A town electricity utility needs a pad mounted distribution transformer to feed streets and small estates from a buried 10 kV feeder. It stands on a concrete pad beside a pavement, unattended for decades, where anyone can touch it. All cables come up through the pad. A two-person crew switches it off under load, changes fuses that blow in ordinary faults and resets the voltage, all from the front and with an insulated stick where 10 kV is concerned. With the doors open, no live 10 kV surface may be touchable. The 10 kV side must open only after the 400 V side, and nothing may be undone from outside while it is locked. A crane sets it down complete.

It is a mid-priced product: purchase cost matters, but losses and service life count as much.

| Item | Target or limit |
|---|---|
| Volume | 300 a year |
| Rating | 250 kVA, 10/0.4 kV, 50 Hz, Dyn11 |
| Voltage setting | ±5% in 2.5% steps, set with the unit dead |
| Impedance | 4% ±10% |
| Losses | 350 W idle, 3600 W at full load, at most |
| Fault current | 16 kA on the feeder, 9 kA at the 400 V terminals |
| Insulation, 10 kV side | 75 kV impulse, 35 kV for one minute |
| Width x depth x height | at most 1950 x 2350 x 1900 mm |
| Mass in service | at most 3000 kg |
| Climate, enclosure | -45 to +40 °C, IP33 |
| Door opening | at least 90° |
| 10 kV cables | 200 A deadbreak elbows, IEEE 386, cone A |
| 400 V cables | NEMA two-hole lugs, 14.3 mm holes at 44.45 mm |
| Pad | M16 anchors |
| Lock | pentahead socket 28.6 mm across; padlock shackle 8 mm |

**Design reasoning**

**What the numbers ask for**

At 250 kVA the line currents are 250,000/(√3 × 10,000) = 14.4 A and 250,000/(√3 × 400) = 361 A. Four percent impedance gives 361/0.04 = 9 kA at the terminals. The heat to shed, at the loss limits, is 3.95 kW. The public location, the crane lift and the temperature range shape the rest.

**Oil, and where to put the cooling**

A dry transformer needs ventilation openings beside a pavement, in dust and snow. I choose a sealed tank of mineral oil, which also insulates the switch and fuses.

| Choice | Worked at the limits | Result |
|---|---|---|
| Plain tank, 4.7 m² | 3950 W / (4.7 × 12 W/m²K) = 70 K | over the usual 60 K for top oil |
| Radiators on both sides | 1350 + 2 × 837 = 3024 mm wide | over 1950 mm |
| Two banks at the rear | 26 panels × 2 × 0.42 × 0.96 = 21 m²; with the tank, 3950 W / (25.7 × 8 W/m²K) = 19 K | chosen |

The heat transfer rates are assumptions, so a heat run must confirm the rise. The cabinet stands in front. One 6 mm plate is both tank wall and cabinet back, so bushings pass straight from oil to cable compartment.

**Core and windings**

The stepped core has 204 cm² gross, about 198 cm² net. With 34 low-voltage turns, 231/34 = 6.79 V a turn gives 1.55 T.

The low-voltage coil could be wound in strip. I use copper foil, 380 x 0.4 mm, because its current spreads to match the outer coil, which lowers the end thrust in a fault. It carries 361/152 = 2.4 A/mm². The 10 kV coil is 2 mm wire at 8.3/3.14 = 2.64 A/mm². Its 1398, 1435, 1472, 1509 or 1546 turns give the five voltage settings.

Resistance loss at 75 °C is about 1.15 kW in the foil and 1.77 kW in the wire, so 2.9 kW before stray loss. The 12 mm gap between the windings and their own depths of 22 and 30 mm set the impedance, estimated at 4.3%.

Tie rods clamp the coils with up to 30 kN each. A thin clamp flange would bend, so a 50 x 40 mm bar bridges the end blocks 180 mm apart: 30,000 × 180/4 over (36.5 × 40²/6) is 139 MPa.

**A sealed tank that breathes only in extremes**

A relief valve opens at +35 and -20 kPa. The worst rear stiffener carries a strip 335 mm wide over 1392 mm. With the wall it forms a box of about 24,400 mm³ section modulus, so it sees about 116 MPa at 35 kPa, and 15 more from the oil's head; S235 yields at 235. Belts inside stiffen the front plate, where the cabinet leaves no room outside.

**Fuses that are wet inside and dry at the mouth**

One full-range fuse inside the tank could clear everything, but each ordinary fault would mean opening the lid. I put a drawable 25 A bayonet fuse in series with a 50 A backup fuse, which takes the 16 kA faults.

The oil level moves from about 1247 to 1353 mm. A horizontal holder cannot have its fuse below one and its mouth above the other. Tilted 22°, the mouth's lower lip is at 1361 mm and the upper ferrule stays under 1220 mm. The carrier needs a straight pull of 572 mm and passes about 6 mm under the lintel.

**Switching at the spring's speed**

Blades driven directly by hand would draw an arc for as long as the operator hesitates. An over-centre spring throws them through 60° instead, with two breaks a phase under oil. If they stick, a kick block forces them out in the handle's last 15°, so the handle cannot show "off" over closed blades.

The tap changer is a rack slider over the core. A 45° turn of its 64 mm pinion moves three bridges 25.1 mm, one setting.

**Doors in the right order**

The 400 V door overlaps the other door's lip and hides its latch. Its own handle is blocked by a pentahead bolt in a 32 mm cup, whose snap ring leaves 0.45 mm round the socket, and a padlock crosses the cup. Carriage bolts with inside nuts hold the cabinet. Keyhole stays hold both doors open.

Behind the cabinet, a hexagon head would yield to any spanner. So the radiators are welded on, without valves or plugs, and vent and drain through the tank. Studs welded to the rim hold the lid, and their 52 nuts shear off to smooth cones. Eight M16 shear nuts for the pad anchors must come in the box, and earth cables land on the bars inside.

**Materials and processes at 300 a year**

| Pieces | Material | Process and what it asks |
|---|---|---|
| Tank plates, hooks, lugs | S235 | laser and brake; flat parts, simple folds |
| Skids, rims, stiffeners, clamps | S235 | sawn stock sections, drilled |
| 52 radiator halves | DC01, 1.2 mm | one die, worthwhile at 15,600 a year; sloped flutes |
| Cabinet, doors | DC01, 2 mm | laser, brake, powder coat |
| Core | grain-oriented steel | sheared at 45°, lapped by 10 mm |
| Coils | copper, paper | wound |
| Leads, bars | copper | cut, bent; cabinet bars tinned |
| Wells, fuse housings | epoxy | cast round metal inserts |
| Low-voltage bushings | porcelain | turned, fired; O-ring pockets ground |
| Clips, fingers | phosphor bronze | laser cut, formed, silvered |
| Lead supports | densified wood, pressboard | sawn or routed |
| Switch decks; tap rail and slider | G10; phenolic laminate | routed |

Bought: main breaker, fuses, elbow inserts, gauges, relief valve, hinges and fasteners.

**Order of assembly**

1. Weld and leak-test tank and radiators; weld the radiators on, test again and paint.
2. Stack the lower yoke and limbs, lower the coils on, close the top yoke and clamp.
3. Fit leads, tap changer and backup fuses; dry, then retighten.
4. Lower this active part onto the floor pins and brace it.
5. Fit bushings, switch, fuse holders and gauges from the front and through the open top.
6. Fit the lid; fill with oil and test.
7. Add breaker, bars and cabinet.

**Check against the brief**

The model after this text still lacks four things: the tap padlock, the lifting eyes, the M16 shear nuts and the fuse interlock. No unit may ship without them.

| Target | Verdict |
|---|---|
| 300 a year | processes suit it; capacity to be confirmed |
| Rating, Dyn11 | ratio 1472/34 = 43.3 is right; each 10 kV finish joins the next phase's start, which gives Dyn11 with coils wound alike; heat run to be tested |
| Voltage setting | met: ±5.0% in five positions |
| Impedance | estimated 4.3%, near the upper limit of 4.4%; to be tested |
| Losses | estimated 290 W idle and 3200 W with stray loss; to be tested |
| Fault current | to be tested |
| Insulation | to be tested |
| Size | met: 1738 x 2103 x 1700 mm over hinges, handle and headers, under 1950 x 2350 x 1900 |
| Mass | estimated 2410 kg with oil; to be weighed |
| Climate, IP33 | open: common NBR stiffens near -30 °C, so seals and oil must be specified for -45 °C, then all tested |
| Service life | not shown: ageing of paint, seals and the oil, which meets damp air after deep cold, has to be worked out |
| Door opening | met: 105°, held open at 102 to 104°, over the 90° asked |
| 10 kV side opens last | met: the 400 V door covers the other door's latch |
| Work from the front | met for switch, fuses and voltage setting; breaking load current to be tested |
| No live 10 kV surface to touch | met with elbows and fuse carriers in place |
| Nothing undone from outside | open until the pad anchors' shear nuts are listed; else met: the cabinet's nuts and all earth points are inside, the radiators are welded on, the lid has shear nuts and the hinges have one-way screws |
| Set down by crane | missed: the slings bear on the rim's edge until the hooks become eyes |
| 10 kV, 400 V, pad and lock interfaces | met: cone A, 14.3 mm holes at 44.45 mm, 18 mm anchor holes for M16, 29.5 mm round the 28.6 mm socket and 9 mm for the 8 mm shackle |
| Cost | not costed |

**Weak spots still open**

- The gas cushion is small: 170 litres over 910 of oil. At full load and 40 °C it reaches roughly the valve's 35 kPa, and overload vents it. In deep cold it draws in air, which the next hot spell expels.
- Before a fuse is drawn, the switch and the main breaker must be off, the tank must be vented by the relief valve's pull ring, and oil hotter than 95 °C must cool. A plate beside the fuses says so, but nothing else holds the crew to it. An interlock has to be worked out.
- The lid comes off only by cutting 52 shear nuts, even for a backup fuse, and a radiator leak means draining the tank. The utility must be asked whether it takes this.
- The front anchors of the two inner skids can be reached only from the rear, under the floor, and their shear nuts must be cut there before the unit can leave its pad. Whether the six others alone hold it must be calculated.
- The tap changer has an index plunger but no interlock with the switch. Only the locked doors and the crew's procedure keep it from being turned live. A plate above it calls for the switch and the main breaker to be off first. Its lever must also take a padlock, whose place has to be worked out: it must hold the plunger in at all five settings and stay clear of the switch lever, which sweeps to within 71 mm of the tap shaft's axis.
- The lifting slings pass round the rim's edge and need edge guards. The lift needs a proof test. The hooks must become eyes outside the rim and above the lid, clear of every edge; their plates and welds have to be worked out.
- The bayonet clips press lightly before their legs are set inward, so contact heating must be tested.

design.py (build123d, millimetres) builds the pieces and their assembly, and ends with product, the parts list, where each made piece names the folder of its shop programs. Its other words: bodies: what moves as one, the first standing still; joins: how the copies of a body hold; joints: a tree, each at 0 in the pose drawn; stops: copies that meet at the end of a range; loops: pins that close a linkage; couples: gears, screws, belts and cables; followers: pushed along until they touch; springs: their two ends; order: each copy with the way it comes from, and how far; show: about six seconds of the product at work; yearly: how many are made in a year; spec: the ratings, loads, sizes and flows of such a product; tools: tool points with their payload; harnesses: wires and cables with their ends, holds and runs, cut to length; fills: oil, gas, sand, potting or vacuum in a vessel, not drawn. Part 1 of 8:

FILE: design.py
"""Three-phase pad-mounted distribution transformer, 250 kVA, 10 / 0.4 kV, Dyn11, radial feed.

x runs along the doors, y = 0 is the outer face of the tank's front plate, z = 0 is the pad.
Fittings of the front plate are drawn with their z pointing out of it; "out" is a distance in front of it.
"""
from math import acos, atan2, cos, degrees, hypot, pi, radians, sin, sqrt, tan

from build123d import *


SIDES = (-1, 1)
UP = (Align.CENTER, Align.CENTER, Align.MIN)
DOWN = (Align.CENTER, Align.CENTER, Align.MAX)

# Standard parts
HEXAGON = {4: 7, 5: 8, 6: 10, 8: 13, 10: 16, 12: 18, 16: 24, 20: 30, 30: 46}
HEAD_H = {6: 4, 8: 5.3, 10: 6.4, 12: 7.5, 16: 10}
NUT_H = {4: 3.2, 5: 4.7, 6: 5.2, 8: 6.8, 10: 8.4, 12: 10.8, 16: 14.8, 20: 18, 30: 15}
WASHER = {6: (12, 6.4, 1.6), 8: (16, 8.4, 1.6), 10: (20, 10.5, 2), 12: (24, 13, 2.5), 16: (30, 17, 3)}
CLEAR = {4: 4.5, 5: 5.5, 6: 6.6, 8: 9, 10: 11, 12: 13.5, 16: 18, 20: 21}
COARSE = {5: 0.8, 6: 1, 8: 1.25, 10: 1.5, 12: 1.75, 20: 2.5}
LARGE_WASHER = {6: (18, 6.4, 1.6), 8: (24, 8.4, 2), 12: (37, 13, 3)}
CONICAL = {10: (23, 10.5, 2.5), 12: (29, 13, 3), 20: (40, 20.4, 2.25)}  # spring washers, pressed flat
SPRING_WASHER, SPRING_WASHER_DISH = (14, 6.4, 1.5), 0.3  # DIN 6796 M6, dished 0.5 when free; a brass screw presses it down by 0.2
SPRING_WASHER_H = SPRING_WASHER[2] + SPRING_WASHER_DISH
LOCK_NUT_H = {6: 7, 12: 14.4}
WAVE_T, WAVE_GAP, LOCK_WASHER = 0.5, 0.7, (11, 6.4, 0.7)  # a wave washer presses in any gap from 0.5 to 0.9
FLANGED = {8: (17.9, 1.2, 8)}  # nuts to DIN 6923: flange, its edge, height
SHEAR_NUT = {10: (19, 15, 10)}  # the cone that stays: its foot, tip and height
CUP_HEAD, SQUARE_NECK = (18, 4.4, 0.7), 3  # carriage bolt M8 to ISO 8678: the head's diameter, height and edge; the neck's length
STUD_HOLE, WELD_COLLAR = 10, (13, 4)
LUG_GAP = 1  # a ring terminal's thickness
CROSS_PIN_D = 5
LEAD_IN = tan(radians(18))  # slope of the cones that lead O-rings and fuses in
G1, G1_PITCH = 33.249, 2.309
G12, G12_PITCH = 20.955, 1.814
UNC38, UNC38_PITCH = 9.525, 1.588
GASKET_T, GASKET_GAP = 4, 3  # free, and squeezed by a quarter when its joint closes on a stop

# Cabinet
CAB_X, CAB_H, CAB_FRONT = 860, 1700, -585
SHEET, SHEET_R = 2, 2
BEND = SHEET + SHEET_R
ROOF_SKIRT, ROOF_PLAY = 50, 0.5
WALL_TOP = CAB_H - SHEET
SILL_H, LINTEL_Z, LEDGE = 214, 1613, 70
RETURN, CORNER_TAB, JAMB = 40, 50, 42
DOOR_GAP, DOOR_D, SEAM_X, SEAM = 3, 25, 145, 4
DOOR_Z0, DOOR_Z1 = SILL_H + DOOR_GAP, LINTEL_Z - DOOR_GAP
DOOR_H, DOOR_Z = DOOR_Z1 - DOOR_Z0, (DOOR_Z0 + DOOR_Z1) / 2
HV_DOOR_W, LV_DOOR_W = CAB_X + SEAM_X - SEAM / 2, CAB_X - SEAM_X - SEAM / 2
HV_DOOR_X, LV_DOOR_X = HV_DOOR_W / 2 - CAB_X, CAB_X - LV_DOOR_W / 2
DOOR_BACK, DOOR_INSIDE = CAB_FRONT + DOOR_D, CAB_FRONT + SHEET
DOOR_LIP = 30
JAMB_Y = DOOR_BACK + SEAM
HINGE_Y, HINGE_ZS = DOOR_BACK + SEAM / 2, [DOOR_Z + k * 520 for k in (-1, 0, 1)]
HINGE_L, HINGE_W, HINGE_T, KNUCKLE_D, HINGE_PIN = 80, 50, 2.5, 9, 5
HINGE_HOLES = [(12, -30), (14, 0), (12, 30)]
SILL_SCREWS = [(842, 26), (828, 107), (842, 188)]
LINTEL_SCREW, ROOF_SCREW = (842, 1634), (842, 1675)
ROOF_REAR_XS = [(k - 1.5) * 500 for k in range(4)]
WALL_SCREW_X, FIXING_ZS = CAB_X - 22, [100 + k * 375 for k in range(5)]
REAR_SCREWS = [(s * WALL_SCREW_X, z) for s in SIDES for z in FIXING_ZS] + [(x, ROOF_SCREW[1]) for x in ROOF_REAR_XS]
BARRIER_X, BARRIER_FACE, BARRIER_BOLT_Y = 118, 130, -532
BARRIER_STUD_X = BARRIER_X + 22
BUFFER_X, BUFFER_ZS = 215, (380, 1450)
DOOR_SEAL_T, SEAL_GAP, HINGE_SEAL_W = 5, 3.5, 12  # sponge, free and squeezed
JAMB_LIP, JAMB_LIP_X, JAMB_LIP_H = JAMB_Y - DOOR_INSIDE - SEAL_GAP, CAB_X - JAMB - SHEET / 2, DOOR_H - 2 * BEND
SEAL_BAR_W, SEAL_BAR_T, SEAL_BAR_INSET, SEAL_BAR_END = 12, 6, 80, CAB_X - JAMB + 1
SEAL_BAR_Y = DOOR_BACK + SEAL_GAP + SEAL_BAR_W / 2
SEAL_SPANS = [(-SEAL_BAR_END, BARRIER_X - 1), (BARRIER_X + BARRIER_FACE + 1, SEAL_BAR_END)]
SEAL_XS, SEAL_LS = [(a + b) / 2 for a, b in SEAL_SPANS], [b - a for a, b in SEAL_SPANS]
SEAL_SCREW_XS = [x + k * (length / 2 - SEAL_BAR_INSET) for x, length in zip(SEAL_XS, SEAL_LS) for k in (-1, 0, 1)]
PULL_AT, PULL_L, PULL_FOOT, PULL_OUT, PULL_GRIP = (152, 900), 100, 17, 21, 25
RIB_L, RIB_W, RIB_H, RIB_FOOT, RIB_XS = 1280, 50, 18, 20, (HV_DOOR_X, 560)
LABEL_XS, LABEL_Z, WARNING_Z, LABEL_W, LABEL_H, WARNING_H, LABEL_T = (HV_DOOR_X, 553), 1200, 683, 180, 85, 248, 1
MAKER_PLATE, MAKER_PLATE_AT, LABEL_R = (430, 62), (-575, 1542), 2

# Door lock and stays
HANDLE_X, HANDLE_Z, HANDLE_D, HANDLE_OUT, HANDLE_DROP, HANDLE_R = 285, 1012, 12, 40, 140, 18
HANDLE_END, HANDLE_TIP, HANDLE_COLLAR = -33, 4, (22, 4)
BUSH_D, BUSH_OUT, BUSH_SPIGOT, BUSH_IN = 32, 17, 20, 7.5
CAM_T, CAM_R, CAM_THROW, CAM_FLATS, CAM_STOP_R = 8, 56, 35, 9, 40
CAM_STOP_ANGLE, CAM_SWING, DOG_D, DOG_L = 225, 90, 8, 6.5
PENTAHEAD = 20.6  # from point to flat, for the 13/16 socket of IEEE C57.12.28
LOCK_PLATE_W, LOCK_PLATE_T = 120, 3
CAM_Y = CAB_FRONT + BUSH_IN + WAVE_GAP
ROD_W, ROD_T, ROD_BITE, ROD_RAMP, GUIDE_INSET = 18, 4, 20, (10, 2.5), 70
GUIDE_W, GUIDE_FOOT, GUIDE_H, ROD_NOTCH = 36, 22, 24, 28
ROD_Y = CAM_Y + CAM_T + 0.3
SECURITY_AT, CUP_D, CUP_OUT = (38, -12), 38, 28  # the cup takes a pentahead socket, 28.6 across, and a shackle of 8
CUP_BORE, CUP_FLOOR, SHACKLE_HOLE, SHACKLE_OUT, SNAP_WIRE = 32, 4, 9, 20, 2.5
BOLT_FLANGE, BOLT_HEAD, BOLT_TURNS, BOLT_RELIEF, CAM_PIN_RELIEF = 2, 8, 4, (9.4, 3), (4.6, 1.2)
SNAP_OUT = CUP_FLOOR + BOLT_FLANGE + BOLT_TURNS * COARSE[12] + SNAP_WIRE / 2
LATCH_AT, LATCH_STOP, LATCH_STOP_D = (203, 1100), 18, 8.5
LATCH_DISC_R, TONGUE_ROOT, TONGUE_L, TONGUE_W, TONGUE_T, TONGUE_RAMP = 26.5, 25, 51, 22, 4, (9, 3)
STOP_PIN_D, STOP_PIN_L, PIVOT_D, PIVOT_BASE_D, PIVOT_BASE, PIVOT_THREAD = 8, 9.5, 8, 16, 2.5, (6, 10)
DOOR_SWING = 105
STAY_PIN, STAY_POST, STAY_W, STAY_T, STAY_DROP, STAY_PAD = (640, -570), (520, -529), 24, 8, 4, (60, 16, 3)
STAY_FOOT_D, STAY_STEP_D, STAY_LEAD_IN, KEYHOLE_W, KEYHOLE_L = 28, 14, 1, 15, 19
STAY_Z, STAY_NECK, PIVOT_NECK = DOOR_Z0 + SHEET + STAY_PAD[2] + PIVOT_BASE, STAY_T + WAVE_GAP, TONGUE_T + WAVE_GAP
BOND_DOOR, BOND_JAMB = (790, -571), (845, 1150)
TIE_DOOR, TIE_WALL, TIE_MOUNT_W, TIE_MOUNT_H = (740, 1550), (-520, 1240), 28, 5

# Tank
PLATE_T, PLATE_H = 6, 1695
SKID_H, SKID_W, SKID_T, SKID_XS, ANCHOR_INSET = 100, 60, 6, (705, 300), 60  # inner skids and anchor holes
FLOOR_X, FLOOR_Y, FLOOR_T = 770, 670, 6
FLOOR_Z, FLOOR_L = SKID_H + FLOOR_T, FLOOR_Y - PLATE_T
TANK_X, TANK_Y, TANK_T, TANK_R = 675, 635, 5, 10
INNER_X, INNER_Y = TANK_X - TANK_T, TANK_Y - TANK_T
RIM_Z, RIM_W, RIM_T = 1498, 70, 10
LID_X, LID_Y, LID_T = INNER_X + RIM_W, INNER_Y + RIM_W, 8
STOP_W, STOP_T, STOP_Y, STOP_DRAIN = 12, 6, 14, 5
LID_GASKET_W, LID_GASKET_T, LID_GASKET_IN = 16, 8, 10
LID_Z = RIM_Z + RIM_T + STOP_T
LID_PITCH, LID_HOLE = 79, 12
LID_XS, LID_YS = [k * LID_PITCH for k in range(-9, 10)], [40 + k * LID_PITCH for k in range(9)]
REAR_STIFFENER_XS = [k * 4 * LID_PITCH for k in (-1, 0, 1)]
LID_STUDS = [(s * LID_XS[-1], y) for s in SIDES for y in LID_YS] + [(x, y) for y in (LID_YS[-1], LID_YS[0]) for x in LID_XS[1:-1]]  # sides, rear, front
LUG_X, LUG_Y, LUG_W, LUG_H, LUG_T, LUG_R, LUG_EYE_Z, LUG_EYE_D = 605, 353, 80, 40, 10, 8, 18, 18
STIFFENER_Y, STIFFENER_W, STIFFENER_D, STIFFENER_T, STIFFENER_H = 362, 95, 50, 5, 872
STIFFENER_CAP_L, STIFFENER_CAP_T = 70, 3
STIFFENER_VENT_Z, STIFFENER_VENT_D = 12, 6
REAR_STIFFENER_H, FLOOR_TONGUE_X, FLOOR_TONGUE = RIM_Z - FLOOR_Z, 375, 25
BELT_ZS, BELT_SHORT, FRONT_BELT, SIDE_BELT = (510, 910), 12, (60, 100, 6), (40, 80, 5)  # channels by depth, width and wall
BELT_VENT_D, BELT_VENT_X = 12, 600
GUSSET_YS, GUSSET_H, GUSSET_T = (255, 590), 115, 10
HOOK_Y, HOOK_T, HOOK_H, HOOK_REACH, HOOK_RISE, HOOK_TIP, HOOK_THROAT, HOOK_SEAT = 237, 15, 140, 88, 18, 42, (34, 58), 20
REAR_HOOK_X = 5.5 * LID_PITCH
CARRIER_Y, CARRIER_Z, CARRIER_W, CARRIER_H, CARRIER_OUT, CARRIER_T = 320, 1147, 200, 250, 25, 3
OIL_Z = 1300  # at 20 C; 1247 at -45 C and 1353 at 85 C

# Radiators: their headers are welded into the tank's rear wall, so nothing on them can be undone from outside
RADIATOR_X, HEADER_ZS = 540, (180, 1180)
HEADER_D, HEADER_T, PIPE_HOLE = 88.9, 3.2, 89.1
PANEL_W, PANEL_T, PANEL_DEPTH, PANEL_SEAM, PANEL_SLOPE = 420, 1.2, 3.6, 10, 6
PANEL_H, PANEL_Z = 960, sum(HEADER_ZS) / 2
PANEL_NOTCHES = [(0, z - PANEL_Z) for z in HEADER_ZS]
PANEL_YS = [900 + k * 45 for k in range(13)]
GROOVES, GROOVE_PITCH, GROOVE_L, GROOVE_R, PILLOW_R = 12, 31, 840, 3, 36
PIPE_Y = INNER_Y  # flush with the inside of the wall
HEADER_L = PANEL_YS[-1] + 12 - PIPE_Y
PORT_W, PORT_DEPTH = 6, 8
HEADER_CAP_T, HEADER_CAP_H, HEADER_CAP_R = 3, 20, 18
BRACE_W, BRACE_T, BRACE_INSET, BRACE_END, ROOT_GAP = 30, 3, 17, 8, 0.1
BRACE_ZS = [PANEL_Z + k * (PANEL_H / 2 - BRACE_INSET) for k in (-1, 0, 1)]
FIN_Y, FIN_L, FIN_H, FIN_T, FIN_EYE, FIN_HOLE = 950, 480, 32, 6, 215, 415
FIN_LOW, FIN_HIGH, FIN_EYE_R, FIN_HOLE_R = 14, 42, 24, 11

# Core and coils, 34 : 1472 turns, 6.79 V a turn, 1.55 T
CORE_Y, LIMB_PITCH, WINDOW_H = 350, 330, 460
CORE_STEPS = [(160, 57), (145, 88), (125, 115), (100, 137), (70, 154)]  # strip width, stack
STRIP_W, STACK = CORE_STEPS[0][0], CORE_STEPS[-1][1]
LIMB_XS = [k * LIMB_PITCH for k in (-1, 0, 1)]
FOOT_W, FOOT_L, FOOT_T, FLOOR_PIN_Y, FLOOR_PIN_D, PAD_T = 80, 400, 20, 175, 20, 3
FOOT_HOLE, FOOT_MOUTH = FLOOR_PIN_D + 2, 36
YOKE_SPAN = WINDOW_H + STRIP_W
YOKE_ZS = [FLOOR_Z + FOOT_T + PAD_T + STRIP_W / 2 + k * YOKE_SPAN for k in (0, 1)]
CORE_Z = sum(YOKE_ZS) / 2
CLAMP_L, CLAMP_H, CLAMP_W, CLAMP_T = 980, 140, 60, 5
CLAMP_OFF = STACK / 2 + PAD_T
CLAMP_TOP = YOKE_ZS[1] + STRIP_W / 2 + PAD_T
CLAMP_ZS = (FLOOR_Z + FOOT_T + CLAMP_H / 2, CLAMP_TOP - CLAMP_H / 2)
CLAMP_ROD_X, CLAMP_ROD_L, TIE_ROD_L, GAUGE, NEAR_GAUGE = 450, 210, 640, 35, 25
CLAMP_PAD_H, PHASE_BARRIER_W = 100, 200
SLING_HOLE, SLING_X, EAR_R, EAR_T, EAR_H, EAR_LAP, EAR_ROD_HOLE = 25, 570, 30, 10, 110, 70, 22
CORE_LAP = 10
EARTH_STRAP_X, EARTH_STRAP_W, EARTH_STRAP_T, EARTH_STRAP_END, EARTH_STRAP_OFF, EARTH_STRAP_DEPTH = LIMB_PITCH / 2, 25, 0.5, 14, 20, 70
COIL_H = 400
COIL_Z0, COIL_Z1 = CORE_Z - COIL_H / 2, CORE_Z + COIL_H / 2
LV_TURNS, LV_FOIL_T, HV_TURNS, HV_WIRE, TURN_VOLTS, CORE_SHEET = 34, 0.4, 1546, 2, 6.79, 0.23
CORE_TUBE_R, LV_R, BARRIER_R, HV_R = (86, 88.9), (89, 111), (116, 118), (123, 153)
CORE_TUBE_FLATS, LV_FLATS, FLAT_R = (78, 81), (86, 108), 10  # in front of the axis, where the LV bars lie
LV_MARGIN, HV_MARGIN = 10, 25  # the barrier runs on past the conductors: 39 from HV to LV round its end
LV_H, HV_H = COIL_H - 2 * LV_MARGIN, COIL_H - 2 * HV_MARGIN
HV_TURN_PITCH, TAP_TURNS, TAP_BREAK, HV_START, HV_START_HOLE = 2.2, 37, 6, (126, 214), 12
STICKS, STICK_W, STICK_T = 16, 6, 5  # under the HV winding; half as many lie under the barrier
RING_R, RING_T, RING_HOLE, RING_GAP, BLOCK_W, BLOCK_L, BLOCK_X = 157, 10, 16, 60, 40, 54, 75
BLOCK_H = COIL_Z0 - RING_T - CLAMP_ZS[0] - CLAMP_H / 2
PRESSURE_BAR_L, PRESSURE_BAR_W, PRESSURE_BAR_T = LIMB_PITCH - 2 * BLOCK_X + BLOCK_W, 50, 40
TOP_BRACE_X, TOP_BRACE_W, TOP_BRACE_T, TOP_BRACE_END, TOP_BRACE_PLAY, BRACKET_LEG, BRACKET_L = 450, 50, 8, 24, 5, 60, 60
TOP_BRACE_YS = (CORE_Y + CLAMP_OFF + GAUGE, INNER_Y - GAUGE)
CLEAT_SHIFT, CLEAT_T, CLEAT_REACH, TOP_CLEAT_X = -120, 20, 80, 70
CLEAT_RISES = (0, PRESSURE_BAR_T, PRESSURE_BAR_T)  # the first coil's lead cleat lies on the clamp's flange, the others on pressure bars
CLEAT_W, CLEAT_STEM, CLEAT_HEEL, CLEAT_EDGE, TAPE_HOLE = 25, 40, 20, 15, 5
LEAD_BAR_X, LEAD_BAR_Z, LEAD_BAR_W, LEAD_BAR_YS = -485, 1075, 35, (205, 285)

# LV leads and bushings: DIN 1 kV 630 A, hole 45, stem M20
LV_XS, LV_Z, LV_HOLE = [235 + k * 120 for k in range(4)], 1100, 45
PORCELAIN_D, PORCELAIN_TOP, PORCELAIN_IN, PORCELAIN_BORE, PORCELAIN_SPIGOT = 70, 56, 55, 22, 44
CUSHION_T, CAP_D, CAP_T, SPIGOT_L, RECESS_L = 2, 48, 8, 18, 14
CAP_OUT = PORCELAIN_TOP + CUSHION_T
STEM_RING, SEAL_POCKET, SEAL_DEPTH, SEAL_LEAD_IN = (19, 5), 28, 14, (1.5, 3)  # the ground pocket presses the O-ring onto the stem by 15 to 21%
SEAL_ROOM, CAP_NOSE_D, CAP_BORE, STEM_PILOT = 6.5, 27.8, 20.1, (21.7, 6)  # the cap's nose keeps the stem within 0.15 of the pocket's axis
CAP_NOSE_L = CUSHION_T + SEAL_DEPTH - SEAL_ROOM
BUSHING_GASKET_D, STOP_RING = 55, (72, 61)
BAR_W, BAR_T = 40, 5
START_BAR_R, FINISH_BAR_R, LEAD_DEPTH = LV_FLATS[0] - BAR_T / 2, LV_FLATS[1] + BAR_T / 2, LV_MARGIN + LV_H
LINK_Y, LINK_Z, STAR_Z = 85, 830, 690
LINK_PLAY, BOW_AT, BOW_H, BOW_CROWN, BOW_SLOPE, BOW_R = 6, 100, 50, 50, 60, 6  # the bow's middle lies BOW_AT from the stem
LEAD_BLOCK_L, LEAD_BLOCK_W, LEAD_BLOCK_T, LEAD_BLOCK_Y, LEAD_BOLT_X = 150, 30, 25, 140, 60
LEAD_SPACER_T, DELTA_CLEAT_H = 10, 85
PHASE_RISE = RING_T + BLOCK_H + CLAMP_T - LEAD_BLOCK_T - BAR_T / 2
NEUTRAL_RISE = PHASE_RISE - BAR_T - LEAD_SPACER_T
BAR_OUT = CAP_OUT + CAP_T + NUT_H[20]

# LV compartment
BREAKER_X, BREAKER_Z = LV_XS[1], 800
BREAKER_W, BREAKER_H, BREAKER_D, POLE_PITCH, BREAKER_HOLES, TERMINAL_Y, TERMINAL_H = 140, 255, 110, 45, 180, 113.5, 37
TOGGLE_TRAVEL, BREAKER_SEAT, BREAKER_PAD_T, BREAKER_SHIELD, TOGGLE_WINDOW = 24, 35, 4, (170, 270), (60, 80)
BUS_W, BUS_T, POST_H, POST_ZS, OUTLET_PITCH = 30, 6, 40, (570, 895), 100
BUS_END, FEED_STRAIGHT, OUTLET_STRAIGHTS, STEM_EYE_R, NEUTRAL_W = 13, 45, (35, 25), 24, 50
NEMA_Z, NEMA_PITCH, NEMA_HOLE, NEMA_W, NEMA_END, NEMA_TOP = 500, 44.45, 14.3, 44, 16, 30  # NEMA two-hole pad
PANEL_X0, PANEL_X1, PANEL_Z0, PANEL_Z1, MOUNT_T, MOUNT_FOOT, MOUNT_STUD_X, MOUNT_STUD_Z = 215, 635, 535, 935, 3, 32, 18, 40
MOUNT_OUT = BAR_OUT - POST_H
MOUNT_STUDS = [(x, z) for x in (PANEL_X0 - MOUNT_STUD_X, PANEL_X1 + MOUNT_STUD_X) for z in (PANEL_Z0 + MOUNT_STUD_Z, PANEL_Z1 - MOUNT_STUD_Z)]
POSTS = [(BREAKER_X + k * OUTLET_PITCH, POST_ZS[0]) for k in (-1, 0, 1)] + [(LV_XS[3], z) for z in POST_ZS]
BREAKER_SCREWS = [(a * POLE_PITCH / 2, b * BREAKER_HOLES / 2) for a in SIDES for b in SIDES]
SHIELD_X0, SHIELD_X1, SHIELD_Z0, SHIELD_Z1, SHIELD_T, SHIELD_R, SHIELD_GAP = 175, 685, 375, 1160, 2, 4, 8
SHIELD_OUT = BAR_OUT - TERMINAL_H + BREAKER_D + 2
SHIELD_POSTS = [(x, z) for x in (235, 525) for z in (670, 900)]
CABLE_BRACKETS, CABLE_BRACKET_L, CABLE_BRACKET_OUT, CABLE_BRACKET_T = [(-370, 520), (430, 235)], 510, 70, 5
CABLE_HOLES, CABLE_PITCH, SHIELD_POST_D, SHIELD_THREAD_L = 10, 40, 20, 20
EARTH_Z, EARTH_PITCH, EARTH_OUT = 300, 55, 30
NEUTRAL_LINK_X, NEUTRAL_LINK_Z = LV_XS[3] + 60, NEMA_Z  # beside the pad, clear of the cable's lug
WALL_BOND_X, WALL_BOND_Z, WALL_BOND_W, WALL_BOND_T = 760, FIXING_ZS[1], 25, 2
EARTH_XS = (-370, NEUTRAL_LINK_X - 3 * EARTH_PITCH)
LEVEL_AT, LEVEL_CENTRES = (420, OIL_Z), 127
THERMOMETER_AT, DRAIN_AT, RATING_AT = (270, 1240), (645, 130), (735, 1250)
RELIEF_AT, PRESSURE_AT, FILLER_AT = [(270 + k * 150, 1440) for k in range(3)]
BOSS_OUT, NIPPLE_OUT, SEAL_RING_T, GAUGE_RING = 20, 50, 2, (26, 21.2, 1.5)
LEVEL_HOLE, GAUGE_HOLE, FILLER_HOLE, DRAIN_HOLE = 12.5, 24, 35, 33.4
GAUGE_BOSS_D, FILLER_BOSS_D, EARTH_BOSS_D, NIPPLE_BORE, RATING_PLATE = 36, 50, 30, 24, (130, 180)
INSTRUCTION_PLATE, INSTRUCTIONS_AT = (130, 90), [(-150, 1345), (35, 1235)]  # beside the fuses, and above the tap lever

# HV compartment: wells to IEEE 386, hole 65, three 3/8 studs on 111
WELL_XS, WELL_Z, WELL_HOLE, WELL_PCD = [-580 + k * 210 for k in range(3)], 1010, 65, 111
WELL_FLANGE_D, WELL_FLANGE, WELL_NOSE_D, WELL_MOUTH, WELL_FLOOR, WELL_END, WELL_CLAMP_T = 94, 16, 70, 24, -34, -90, 6
WELL_RECESS_D, WELL_GASKET_D = 88, 80  # the rim round the recess closes on the wall, and the gasket then fills 80% of it
WELL_CLAMP_R, WELL_CLAMP_CORNER, WELL_EAR_X, WELL_EAR_W = 88, 20, 56, 30
BAIL_SPAN, BAIL_TAB_W, BAIL_TAB_T, BAIL_EYE_H, BAIL_EYE_D = 90, 20, 4, 20, 7  # the tabs for the bail of a cone A elbow
WELL_CONE, WELL_CORE_D, WELL_TAIL, WELL_STUD_L, WELL_RELIEF = (18, 14), 16, 20, 18, (7.4, 3)
PARKING_SHIFT, PARKING_W, PARKING_H, PARKING_T, PARKING_OUT, PARKING_SLOT_W, PARKING_SLOT_L = 105, 60, 80, 3, 21, 18, 60
# The bayonets have their mouths over the hottest oil and their fuses under the coldest, and are drawn straight out under the lintel
BAYONET_XS, BAYONET_Z, BAYONET_OUT, BAYONET_TILT = [-570 + k * 130 for k in range(3)], 1342, 2, 22
BAYONET_D, BAYONET_BORE, BAYONET_RELIEF, BAYONET_THREAD, BAYONET_NUT_T = 36, 23, (23.4, 280), 64, 8
BAYONET_PITCH, SLEEVE_BORE, SLEEVE_LIP_BORE, SLEEVE_SUNK, INSERT_D, INSERT_L = 2, 57, 52, 4, 9, 14
SLEEVE_FLATS, SLEEVE_PLAY = 60.5, 0.3  # in the wall's double-D hole a holder turns less than 1 degree, 3 at its lower terminal
BAYONET_BOSS = GASKET_GAP + PLATE_T + BAYONET_NUT_T
BAYONET_MOUTH, BAYONET_SEAL, BAYONET_PAD, BAYONET_RIB, COLLAR_D, COLLAR_T = 85, 35, 30, -325, 44, 8
CARRIER_CAP_D, CARRIER_CAP_T, LATCH_PIVOT, LATCH_T, LATCH_EYE, LATCH_EYE_R, LATCH_HOLE_R = 56, 14, 20, 4, 46, 17, 11
CARRIER_SHOULDER, CARRIER_GROOVE, CARRIER_THREAD_L, LATCH_SLOT = 20, (18, 4), 20, LATCH_T + 0.2
BAYONET_LEAD_IN, CARRIER_CONE, CAP_STUD_L, CAP_RELIEF = 6, 3, 16, (6.2, 2.5)
LATCH_HEEL, LATCH_SWING, DETENT_BALL, DETENT_BORE, DETENT_DEPTH = 6.8, 95, 6, 6.2, 0.7
DETENT_SPRING_D, DETENT_WIRE, DETENT_SPRING_L = 5.8, 1, 20
DETENT_R = LATCH_HEEL + DETENT_BALL / 2 - DETENT_DEPTH
DETENT_SEAT = LATCH_PIVOT - DETENT_R - sqrt((DETENT_BALL / 2) ** 2 - (DETENT_SPRING_D / 2 - DETENT_WIRE) ** 2) - DETENT_SPRING_L
LATCH_FLOOR = LATCH_PIVOT - (LATCH_HEEL - CARRIER_CAP_T / 2 * cos(radians(LATCH_SWING))) / sin(radians(LATCH_SWING))
BAYONET_FLANGE_T, BREATHER_RISE, BREATHER_D, BREATHER_DEPTH, BREATHER_L, BREATHER_BORE = 10, 16, 6, 36, 8, 1.5
CARTRIDGE_TOP, CARTRIDGE_L, CARTRIDGE_NOSE, FERRULE_D, FERRULE_L = -355, 120, 10, 22, 25
BAYONET_CLIPS = (CARTRIDGE_TOP - FERRULE_L / 2, CARTRIDGE_TOP - CARTRIDGE_L + FERRULE_L / 2)
LEAF_T, LEAF_BITE = 0.8, 0.2
TRAY_Z, TRAY_L, TRAY_OUT, TRAY_LIP = BAYONET_Z - 100, 380, 200, 25

# Backup fuses: IEC 60282, caps 45 x 33, 292 between them
FUSE_X, FUSE_YS, FUSE_BODY, FUSE_CAP_D, FUSE_CAP_L, FUSE_RISE = -300, [205 + k * 90 for k in range(3)], 292, 45, 33, 30
CLIP_X, CLIP_W, FUSE_TERMINAL_X = (FUSE_BODY + FUSE_CAP_L) / 2, 25, 205
CLIP_TONGUE, CLIP_BASE_W, CLIP_BASE_T = FUSE_TERMINAL_X - CLIP_X, 20, 6
BEARER_XS, BEARER_W, BEARER_H, BOARD_T, BOARD_EDGE, BOARD_END = [FUSE_X + s * 70 for s in SIDES], 40, 55, 10, 25, 18
BEARER_YS = [CORE_Y + s * (CLAMP_OFF + NEAR_GAUGE) for s in SIDES]
BOARD_Y0, BOARD_Y1, BOARD_Z = FUSE_YS[0] - BOARD_EDGE, BEARER_YS[1] + BOARD_EDGE, CLAMP_TOP + BEARER_H

# Shaft glands and handles of switch and tap changer
GLAND_D, GLAND_FLATS, GLAND_OUT, GLAND_FLANGE, GLAND_IN, SHAFT_D, SHAFT_SEALS = 30, 27, 20, 17, 21, 16, (10, -8)
GLAND_PITCH, SHAFT_GROOVE, TICK_R, TICK_L = 1.5, (12, 3.2), 53.5, 6
DIAL_T, DIAL_R, INDEX_R, HUB_D, HUB_L, LEVER_T = 3, 58, 45, 28, 24, 6
HUB_OUT = GLAND_OUT + 0.3
HUB_PIN, LEVER_R, LEVER_EYE, LEVER_EYE_D, TAP_LEVER_L, GLAND_FLANGE_D, INDEX_TRAVEL = 16, 22, 73, 26, 70, 56, 6
GLAND_STOP_D, GLAND_GASKET_D, GLAND_LEAD_IN = 36, 50, 2.5

# Load-break switch
SWITCH_X, SWITCH_Z, SWITCH_PLATE, SWITCH_PLATE_T, SWITCH_ROD = -120, 1160, 170, 4, 70  # the open blades stay 35 under the coldest oil
CRANK_R, CRANK_T, CRANK_ON, CRANK_SWING, ARM_ON, ARM_SWING = 45, 5, 210, 120, 120, 60
SWITCH_TICKS = (270, 270 + CRANK_SWING)
SPRING_PIN_D, SPRING_PIN_L, SPRING_GROOVE, SPRING_NECK, SPRING_POST_D, TOGGLE_SPRING_D, TOGGLE_WIRE = 8, 33, 28, (6, 4), 13, 26, 2.8
CRANK_HEEL, CRANK_ROOT, CRANK_EDGE, CRANK_PLAY = 16, 36, 6, 0.3
DRIVE_R, DRIVE_PIN_D, DRIVE_PIN_L, TAIL_END = 72, 10, 47.5, (30, 187)
KICK_AT, KICK_ARM, KICK_ANGLES, KICK_W, KICK_HUB_D, KICK_STOP_R, KICK_SWING = (50, 322), 22, (330, 120), 14, 20, 16, 50
KICK_PIVOT_D, KICK_THREAD_L, KICK_HEAD = 10, 12, 3
STOP_PLATE_Y, DECK_T, DECK_PITCH, DECK_BORE, SWITCH_SPACER, SWITCH_ROD_L = 70, 6, 70, 24, (16, 10.5), 290
DECK_YS = [STOP_PLATE_Y + SWITCH_PLATE_T - DECK_T + k * DECK_PITCH for k in (1, 2, 3)]
SPRING_Y = (GLAND_IN + STOP_PLATE_Y) / 2
ROTOR_W, ROTOR_SQUARE, JOURNAL_D, JOURNAL_FREE = 16, 16.1, 15, 3  # the end deck may stand 3 off its place either way
ROTOR_Y, ROTOR_HUB_D, ROTOR_HUB_L, ROTOR_SEAT_D, ARM_BOSS_D, ROTOR_SHIM = 62, 30, 22, 27, 38, (42, 30, 1)
ROTOR_PIN_Y = STOP_PLATE_Y + SWITCH_PLATE_T + ROTOR_SHIM[2] + CRANK_PLAY + CROSS_PIN_D / 2
BLADE_R, BLADE_W, BLADE_T, CONTACT_R = 56, 16, 4, 72
BLADE_ROOT, BLADE_LAND, BLADE_BEVEL = 36, 1.6, 3
JAW_GAP, FINGER_T, FINGER_W, FINGER_ROOT, FINGER_KNEE, FINGER_L, FINGER_FLARE = 6, 0.5, 16, 10, 23, 28, 25
JAW_HEEL, JAW_PIN_X, JAW_PIN_D, JAW_PIN_L, JAW_PIN_HOLE, JAW_BOLT_HOLE = SWITCH_PLATE / 2 - CONTACT_R, 8, 3, 20, 3.2, 6.2

# Tap changer
TAP_X, TAP_Z, TAP_MODULE, TAP_TEETH, TAP_STEP, PRESSURE_ANGLE = 35, 1100, 2, 32, 45, radians(20)
PINION_R, PINION_HUB_D = TAP_MODULE * TAP_TEETH / 2, 40
TAP_PITCH = PINION_R * radians(TAP_STEP)
RAIL_Y, RAIL_T, RAIL_Z, RAIL_LEG_X, RAIL_BOLT_Z, ANGLE_LEG, ANGLE_T = 470, 16, 1040, 110, 945, 50, 5
RAIL_H, RAIL_END, RAIL_LEG_W, RAIL_FOOT, RAIL_EAR_W, RAIL_EAR_TOP = 60, 20, 50, 18, 56, 26
TAP_HEAD_D, TAP_HEAD, TAP_STUD_L, SLIDER_T, SLIDER_END, SLIDER_EDGE, SLIDER_GAP, GUIDE_PIN_D, GUIDE_HEAD_D = 14, 8, RAIL_T + 16, 20, 30, 20, 11, 12, 22
GUIDE_PIN_X, GUIDE_STUD_L = 215, RAIL_T + 12  # the pins stand as near the outer bridges as the insulation allows
LAMINATE_PLAY = 1  # room for the thickness of sheet as it is pressed
SLIDER_Y = RAIL_Y - SLIDER_GAP
BRIDGE, BRIDGE_EDGE, BRIDGE_SPRING_L, BRIDGE_SPRING_D, BRIDGE_WIRE = (40, 14, 8), 1, 11, 9, 1
SPRING_SEAT = (BRIDGE_SPRING_D + 1, TAP_HEAD + BRIDGE[2] + BRIDGE_SPRING_L - SLIDER_GAP)
RACK_LINE, RACK_GAPS, BACKLASH = TAP_Z - PINION_R - RAIL_Z, 23, 0.2
TAP_TICKS = [90 + k * TAP_STEP for k in range(-2, 3)]
TUBE_D, TUBE_BORE, TUBE_BEARING, TUBE_Y0, TUBE_Y1, TUBE_PLAY, TUBE_SLOT = 25, 17, 25.4, 138, 500, 4, 5.2
TUBE_PIN_YS = (TUBE_Y0 + 14, SLIDER_Y + 5, RAIL_Y + RAIL_T + LAMINATE_PLAY + CROSS_PIN_D / 2)
TAP_KEEPER_Y = GLAND_IN + CRANK_PLAY + CROSS_PIN_D / 2
TAP_ROW = [(k - 2.5) * TAP_PITCH for k in range(6)]
TAP_XS = [x + a for x in LIMB_XS for a in TAP_ROW]


# ---------------------------------------------------------------- sketches and common forms

def polar(r, angle):
    return r * cos(radians(angle)), r * sin(radians(angle))


def outline(points):
    """A face through (x, y) or (x, y, corner radius)."""
    if sum(a[0] * b[1] - a[1] * b[0] for a, b in zip(points, [*points[1:], points[0]])) < 0:
        points = points[::-1]
    corners = []
    for k, point in enumerate(points):
        here = Vector(*point[:2])
        if len(point) < 3 or not point[2]:
            corners.append([here])
            continue
        a, b = ((Vector(*points[n % len(points)][:2]) - here).normalized() for n in (k - 1, k + 1))
        half, r = acos(a.dot(b)) / 2, point[2]
        corners.append([here + a * (r / tan(half)), here + (a + b).normalized() * (r / sin(half) - r), here + b * (r / tan(half))])
    edges = []
    for corner, following in zip(corners, [*corners[1:], corners[0]]):
        if len(corner) == 3:
            edges.append(Edge.make_three_point_arc(*corner))
        if (following[0] - corner[-1]).length > 1e-6:
            edges.append(Edge.make_line(corner[-1], following[0]))
    return Face(Wire(edges))


def oblong(x0, x1, y0, y1, r=0):
    return [(x0, y0, r), (x1, y0, r), (x1, y1, r), (x0, y1, r)]


def strip(line, t, r):
    """The corners of a strip t thick about a centre line, bent to the inside radius r, or to a point's own."""
    line, bends = [Vector(*p[:2]) for p in line], [p[2] if len(p) > 2 else r for p in line]
    ways = [(b - a).normalized() for a, b in zip(line, line[1:])]
    left, right = [], []
    for point, r, a, b in zip(line, bends, [ways[0], *ways], [*ways, ways[-1]]):
        across, turn = Vector(-a.Y - b.Y, a.X + b.X) * (t / 2 / (1 + a.dot(b))), a.cross(b).Z
        radii = (0, 0) if abs(turn) < 1e-9 else (r, r + t) if turn > 0 else (r + t, r)
        left.append((point.X + across.X, point.Y + across.Y, radii[0]))
        right.append((point.X - across.X, point.Y - across.Y, radii[1]))
    return left + right[::-1]


def channel(w, h, t):
    """The corners of a channel with its back on the y axis and its flanges toward +x."""
    return [(0, -h / 2), (w, -h / 2), (w, t - h / 2), (t, t - h / 2), (t, h / 2 - t), (w, h / 2 - t), (w, h / 2), (0, h / 2)]


def arc_slot(r, start, swing, width):
    with BuildSketch() as slot:
        with BuildLine(mode=Mode.PRIVATE):
            middle = CenterArc((0, 0), r, start, swing)
        SlotArc(middle, width)
    return slot.sketch


def double_d(d, flats):
    with BuildSketch() as hole:
        Circle(d / 2)
        Rectangle(flats, d, mode=Mode.INTERSECT)
    return hole.sketch


def drill(plane, places, d, depth):
    """Holes in the piece being built, reaching depth to both sides of the plane."""
    with BuildSketch(plane) as holes:
        with Locations(*places):
            Circle(d / 2)
    extrude(holes.sketch, depth, both=True, mode=Mode.SUBTRACT)


def square_holes(plane, places, depth):
    """Holes for the necks of carriage bolts, reaching depth to both sides of the plane."""
    with BuildSketch(plane) as holes:
        with Locations(*places):
            Rectangle(CLEAR[8], CLEAR[8])
    extrude(holes.sketch, depth, both=True, mode=Mode.SUBTRACT)


def tapped_hole(plane, d, depth):
    """A blind coarse thread at the plane's origin, with the drilled hole running on under it."""
    r, core, floor = d / 2, round(d - COARSE[d] + 0.01, 1) / 2, -depth - 3 * COARSE[d]
    add(plane * turned([(0, 0), (r, 0), (r, -depth), (core, -depth), (core, floor), (0, floor - core * tan(radians(20)))]), mode=Mode.SUBTRACT)


def lead_in(plane, d, length):
    """Flares the mouth of a bore at the plane's origin."""
    add(plane * turned([(0, 0), (d / 2 + length * LEAD_IN, 0), (d / 2, -length), (0, -length)]), mode=Mode.SUBTRACT)


def plate(corners, t, holes=()):
    """A flat piece from z = 0 to t, with holes (x, y, diameter)."""
    with BuildPart() as piece:
        with BuildSketch():
            add(outline(corners))
            for x, y, d in holes:
                with Locations((x, y)):
                    Circle(d / 2, mode=Mode.SUBTRACT)
        extrude(amount=t)
    return piece.part


def slab(w, h, t, r=0, holes=()):
    """An oblong plate about the z axis, with corners of radius r."""
    return plate(oblong(-w / 2, w / 2, -h / 2, h / 2, r), t, holes)


def ring(outer, inner, h):
    with BuildPart() as piece:
        with BuildSketch():
            Circle(outer / 2)
            Circle(inner / 2, mode=Mode.SUBTRACT)
        extrude(amount=h)
    return piece.part


def turned(profile):
    """A round piece about z from its half section (r, z)."""
    with BuildPart() as piece:
        with BuildSketch(Plane.XZ):
            add(outline(profile))
        revolve(axis=Axis.Z)
    return piece.part


def stepped(z, *steps, bore=0, edge=0.5):
    """A round piece that rises from z by steps of (diameter, length), chamfered at both ends."""
    skin = []
    for d, length in steps:
        skin += [(d / 2, z), (d / 2, z + length)]
        z += length
    (r0, z0), (r1, z1) = skin[0], skin[-1]
    return turned([(bore / 2, z0), (r0 - edge, z0), (r0, z0 + edge), *skin[1:-1], (r1, z1 - edge), (r1 - edge, z1), (bore / 2, z1)])


def fold(a, b, out, leg, ears=0, lip=0):
    """A flange of cabinet sheet that lies on z = 0, folded up from its edge a-b. ears close the corners; a lip turns outward again."""
    a, b, out = Vector(*a), Vector(*b), Vector(*out)
    plane, way, length = Plane(a, out, out.cross(Vector(0, 0, 1))), (b - a).normalized(), (b - a).length
    wall = BEND - SHEET / 2
    line = [(-1, SHEET / 2), (wall, SHEET / 2)] + ([(wall, leg + SHEET / 2), (BEND + lip, leg + SHEET / 2)] if lip else [(wall, leg)])
    extrude(plane * outline(strip(line, SHEET, SHEET_R)), length, dir=way)
    if ears:
        ear = outline(oblong(SHEET_R, BEND, BEND, leg - (SHEET_R if lip else 0)))
        extrude(Pos(way * -ears) * (plane * ear), length + 2 * ears, dir=way)


def pan(w, h, depth, lip=0):
    """A tray of cabinet sheet, w x h outside, open toward +z; the lip is on its +x side."""
    x, y = w / 2 - BEND, h / 2 - BEND
    with BuildPart() as tray:
        Box(2 * x, 2 * y, SHEET, align=UP)
        for s in SIDES:
            fold((s * x, -y), (s * x, y), (s, 0), depth, ears=BEND, lip=lip if s > 0 else 0)
            fold((-x, s * y), (x, s * y), (0, s), depth, ears=SHEET_R - 0.5)
    return tray.part


def angle_piece(leg, t, length):
    """Angle section along x with its heel on the axis and its legs toward +y and +z."""
    with BuildPart() as angle:
        with BuildSketch(Plane.YZ):
            add(outline([(0, 0), (leg, 0), (leg, t), (t, t), (t, leg), (0, leg)]))
        extrude(amount=length / 2, both=True)
    return angle.part


# ---------------------------------------------------------------- tank

def make_tank_floor():  # its tongue carries the rear stiffeners
    half = [(FLOOR_X, 0), (FLOOR_X, FLOOR_L), (FLOOR_TONGUE_X + FLOOR_TONGUE, FLOOR_L), (FLOOR_TONGUE_X, FLOOR_L + FLOOR_TONGUE)]
    return plate(half + [(-x, y) for x, y in half[::-1]], FLOOR_T)


def make_skid():
    with BuildPart() as skid:
        with BuildSketch(Plane.XZ):
            add(outline(channel(SKID_W, SKID_H, SKID_T)))
        extrude(amount=FLOOR_L / 2, both=True)
        drill(Plane.XY.offset(-SKID_H / 2), [(GAUGE, s * (FLOOR_L / 2 - ANCHOR_INSET)) for s in SIDES], CLEAR[16], SKID_T)
    return skid.part


def gland_hole():
    return double_d(GLAND_D + 0.4, GLAND_FLATS + 0.2)


def make_front_plate():
    """Wall of the tank and back of the cabinet."""
    holes = [(x, WELL_Z, WELL_HOLE) for x in WELL_XS] + [(x, LV_Z, LV_HOLE) for x in LV_XS]
    holes += [(LEVEL_AT[0], LEVEL_AT[1] + s * LEVEL_CENTRES / 2, LEVEL_HOLE) for s in SIDES]
    holes += [(*at, GAUGE_HOLE) for at in (THERMOMETER_AT, RELIEF_AT, PRESSURE_AT)] + [(*FILLER_AT, FILLER_HOLE), (*DRAIN_AT, DRAIN_HOLE)]
    with BuildPart() as wall:
        add(plate(oblong(-CAB_X, CAB_X, 0, PLATE_H), PLATE_T, holes))
        with BuildSketch():
            with Locations((SWITCH_X, SWITCH_Z), (TAP_X, TAP_Z)):
                add(gland_hole())
            with Locations(*[(x, BAYONET_Z) for x in BAYONET_XS]):
                add(double_d(WELL_HOLE, SLEEVE_FLATS + SLEEVE_PLAY))
        extrude(amount=PLATE_T, mode=Mode.SUBTRACT)
        square_holes(Plane.XY, REAR_SCREWS, PLATE_T)
    return wall.part


def make_tank_shell():
    x, y = TANK_X - TANK_T / 2, TANK_Y - TANK_T / 2
    with BuildPart() as shell:
        with BuildSketch():
            add(outline(strip([(-x, PLATE_T), (-x, y), (x, y), (x, PLATE_T)], TANK_T, TANK_R)))
        extrude(amount=RIM_Z - FLOOR_Z)
        drill(Plane.XZ.offset(-y), [(s * RADIATOR_X, z - FLOOR_Z) for s in SIDES for z in HEADER_ZS], PIPE_HOLE, TANK_T)
    return shell.part


def make_side_rim():
    return plate(oblong(0, RIM_W, PLATE_T, LID_Y), RIM_T)


def make_rear_rim():
    return plate(oblong(-INNER_X, INNER_X, 0, RIM_W), RIM_T)


def make_front_rim():
    return plate(oblong(-INNER_X, INNER_X, 0, RIM_W), RIM_T)


def make_long_gasket_stop():
    return slab(2 * (LID_X - STOP_W - STOP_DRAIN), STOP_W, STOP_T)  # rain runs off the rim past its ends


def make_short_gasket_stop():
    return plate(oblong(-STOP_W / 2, STOP_W / 2, 0, LID_Y - STOP_Y), STOP_T)


def make_lid_gasket():  # just inside the studs, whose nuts squeeze it by a quarter, down to the stops
    x, y0, y1, w = LID_XS[-1] - LID_GASKET_IN, LID_YS[0] + LID_GASKET_IN, LID_YS[-1] - LID_GASKET_IN, LID_GASKET_W
    with BuildPart() as gasket:
        with BuildSketch():
            add(outline(oblong(-x, x, y0, y1, 2 * w)))
            add(outline(oblong(w - x, x - w, y0 + w, y1 - w, w)), mode=Mode.SUBTRACT)
        extrude(amount=LID_GASKET_T)
    return gasket.part


def make_lid():
    return plate(oblong(-LID_X, LID_X, PLATE_T + 2, LID_Y, 3), LID_T, [(x, y, LID_HOLE) for x, y in LID_STUDS])


def make_lid_lug():
    x = LUG_W / 2
    return plate([(-x, 0), (x, 0), (x, LUG_H, LUG_R), (-x, LUG_H, LUG_R)], LUG_T, [(0, LUG_EYE_Z, LUG_EYE_D)])

def wall_channel(length, mitred):
    """Upright channel with its toes on the wall at x = 0."""
    with BuildPart() as stiffener:
        with BuildSketch():
            add(outline([(STIFFENER_D - x, y) for x, y in channel(STIFFENER_D, STIFFENER_W, STIFFENER_T)]))
        extrude(amount=length)
        if mitred:
            split(bisect_by=Plane((0, 0, length), z_dir=(1, 0, 1)), keep=Keep.BOTTOM)
        drill(Plane.XZ.offset(-STIFFENER_W / 2), [(STIFFENER_D / 2, STIFFENER_VENT_Z)], STIFFENER_VENT_D, STIFFENER_T)
    return stiffener.part


def make_stiffener():
    return wall_channel(STIFFENER_H, mitred=True)


def make_rear_stiffener():  # carries the pressure on the rear wall to floor and rim
    return wall_channel(REAR_STIFFENER_H, mitred=False)


def belt(length, depth, width, t):
    """Level channel inside a wall, along z from 0, with its toes on x = 0."""
    return plate([(depth - x, y) for x, y in channel(depth, width, t)], length)


def make_front_belt():  # welded to both side walls, which take its load; oil fills it through the holes
    length, (depth, width, _) = 2 * (INNER_X - ROOT_GAP), FRONT_BELT
    with BuildPart() as beam:
        with Locations((0, 0, -length / 2)):
            add(belt(length, *FRONT_BELT))
        drill(Plane.XZ, [(depth / 2, s * BELT_VENT_X) for s in SIDES], BELT_VENT_D, width)
    return beam.part


def make_side_belt():  # from the back of the front belt, behind the top of the outer stiffener; its mitred end is open to the oil
    length = INNER_Y - BELT_SHORT - PLATE_T - FRONT_BELT[0]
    with BuildPart() as beam:
        add(belt(length, *SIDE_BELT))
        split(bisect_by=Plane((0, 0, length), z_dir=(1, 0, 1)), keep=Keep.BOTTOM)
    return beam.part


def make_stiffener_cap():
    return plate(oblong(0, STIFFENER_CAP_L, -STIFFENER_W / 2, STIFFENER_W / 2), STIFFENER_CAP_T)


def make_gusset():
    reach = FLOOR_X - TANK_X - 2
    return plate([(0, 0), (reach, 0), (reach, 8), (5, GUSSET_H), (0, GUSSET_H)], GUSSET_T)


def make_lifting_hook():
    """Its back is on the wall at x = 0 and its top under the rim at y = 0."""
    rim, (near, far) = LID_X - TANK_X + 2, HOOK_THROAT
    return plate([(0, 0), (rim, 0), (rim, HOOK_RISE), (HOOK_REACH, HOOK_RISE, HOOK_RISE), (HOOK_REACH, -HOOK_TIP, 4), (far, -HOOK_TIP, 4),
                  (far, -HOOK_SEAT, 11), (near, -HOOK_SEAT, 11), (near, -HOOK_TIP - 8, 20), (8, -HOOK_H), (0, -HOOK_H)], HOOK_T)


def make_plate_carrier():
    x, z = CARRIER_OUT - CARRIER_T / 2, (CARRIER_H - CARRIER_T) / 2
    with BuildPart() as carrier:
        with BuildSketch(Plane.XZ):
            add(outline(strip([(0, -z), (x, -z), (x, z), (0, z)], CARRIER_T, CARRIER_T)))
        extrude(amount=CARRIER_W / 2, both=True)
    return carrier.part


def make_floor_pin():
    r = FLOOR_PIN_D / 2
    return turned([(0, 0), (r, 0), (r, FOOT_T + 2), (r / 2, FOOT_T + 14), (0, FOOT_T + 14)])


def make_wall_bracket():
    with BuildPart() as bracket:
        add(angle_piece(BRACKET_LEG, CLAMP_T, BRACKET_L))
        drill(Plane.XY, [(0, GAUGE)], CLEAR[12], CLAMP_T)
    return bracket.part


def make_gauge_boss():  # G1/2
    return stepped(0, (GAUGE_BOSS_D, BOSS_OUT), bore=G12)


def make_filler_boss():  # G1
    return stepped(0, (FILLER_BOSS_D, BOSS_OUT), bore=G1)


def make_drain_nipple():  # G1
    return stepped(-PLATE_T, (G1, PLATE_T + NIPPLE_OUT), bore=NIPPLE_BORE, edge=1.5)


def make_earth_boss():  # M12
    return stepped(0, (EARTH_BOSS_D, EARTH_OUT), bore=12)


def make_parking_stand():  # takes the foot of a stand-off bushing
    x, z = PARKING_W / 2, PARKING_OUT - PARKING_T / 2
    slot, foot = PARKING_SLOT_W / 2, PARKING_H / 2 - PARKING_SLOT_L
    with BuildPart() as stand:
        with BuildSketch(Plane.XZ):
            add(outline(strip([(-x, 0), (-x, z), (x, z), (x, 0)], PARKING_T, 4)))
        extrude(amount=PARKING_H / 2, both=True)
        with BuildSketch():
            add(outline([(-slot, PARKING_H), (-slot, foot, slot), (slot, foot, slot), (slot, PARKING_H)]))
        extrude(amount=PARKING_OUT + PARKING_T, mode=Mode.SUBTRACT)
    return stand.part


def make_drip_tray():
    with BuildPart() as tray:
        with BuildSketch(Plane.YZ):
            add(outline(strip([(TRAY_LIP, SHEET / 2), (0, SHEET / 2), (0, TRAY_OUT), (TRAY_LIP, TRAY_OUT)], SHEET, SHEET_R)))
        extrude(amount=TRAY_L / 2, both=True)
    return tray.part


def make_tray_end():  # with both welded on, the tray holds 1.8 litres
    return plate(oblong(-TRAY_OUT - SHEET / 2, 0, -SHEET / 2, TRAY_LIP, SHEET_R), SHEET)


def make_rating_plate():
    return slab(*RATING_PLATE, LABEL_T, 4)


def make_instruction_plate():
    """Engraved. Fuses: switch and main breaker off first; then vent the tank by the relief valve's ring, and let oil hotter than 95 C cool,
    before a fuse is drawn.
    Taps: switch and main breaker off first."""
    return slab(*INSTRUCTION_PLATE, LABEL_T, 4)


# ---------------------------------------------------------------- radiators

PANEL_GROW = PANEL_T * tan(atan2(PANEL_DEPTH, PANEL_SLOPE) / 2)


def panel_pillow(z, grow):
    """One skin of a panel's oil ways, rising from z and fluted by grooves that return to it."""
    with BuildPart() as pillow:
        for rise, inset in ((0, PANEL_SEAM - grow), (PANEL_DEPTH, PANEL_SEAM + PANEL_SLOPE - grow)):
            with BuildSketch(Plane.XY.offset(z + rise)):
                RectangleRounded(PANEL_W - 2 * inset, PANEL_H - 2 * inset, PILLOW_R - inset)
        loft(ruled=True)
        with BuildPart(mode=Mode.PRIVATE) as groove:
            for rise, half in ((0, GROOVE_R - grow), (PANEL_DEPTH, GROOVE_R + PANEL_SLOPE - grow)):
                with BuildSketch(Plane.XY.offset(z + rise)):
                    SlotCenterToCenter(GROOVE_L, 2 * half, rotation=90)
            loft(ruled=True)
        with GridLocations(GROOVE_PITCH, 0, GROOVES, 1):
            add(groove.part, mode=Mode.SUBTRACT)
    return pillow.part


def make_panel_half():
    with BuildPart() as half:
        Box(PANEL_W, PANEL_H, PANEL_T, align=UP)
        add(panel_pillow(PANEL_T, PANEL_GROW))
        add(panel_pillow(0, 0), mode=Mode.SUBTRACT)
        drill(Plane.XY, PANEL_NOTCHES, HEADER_D, 10)
    return half.part
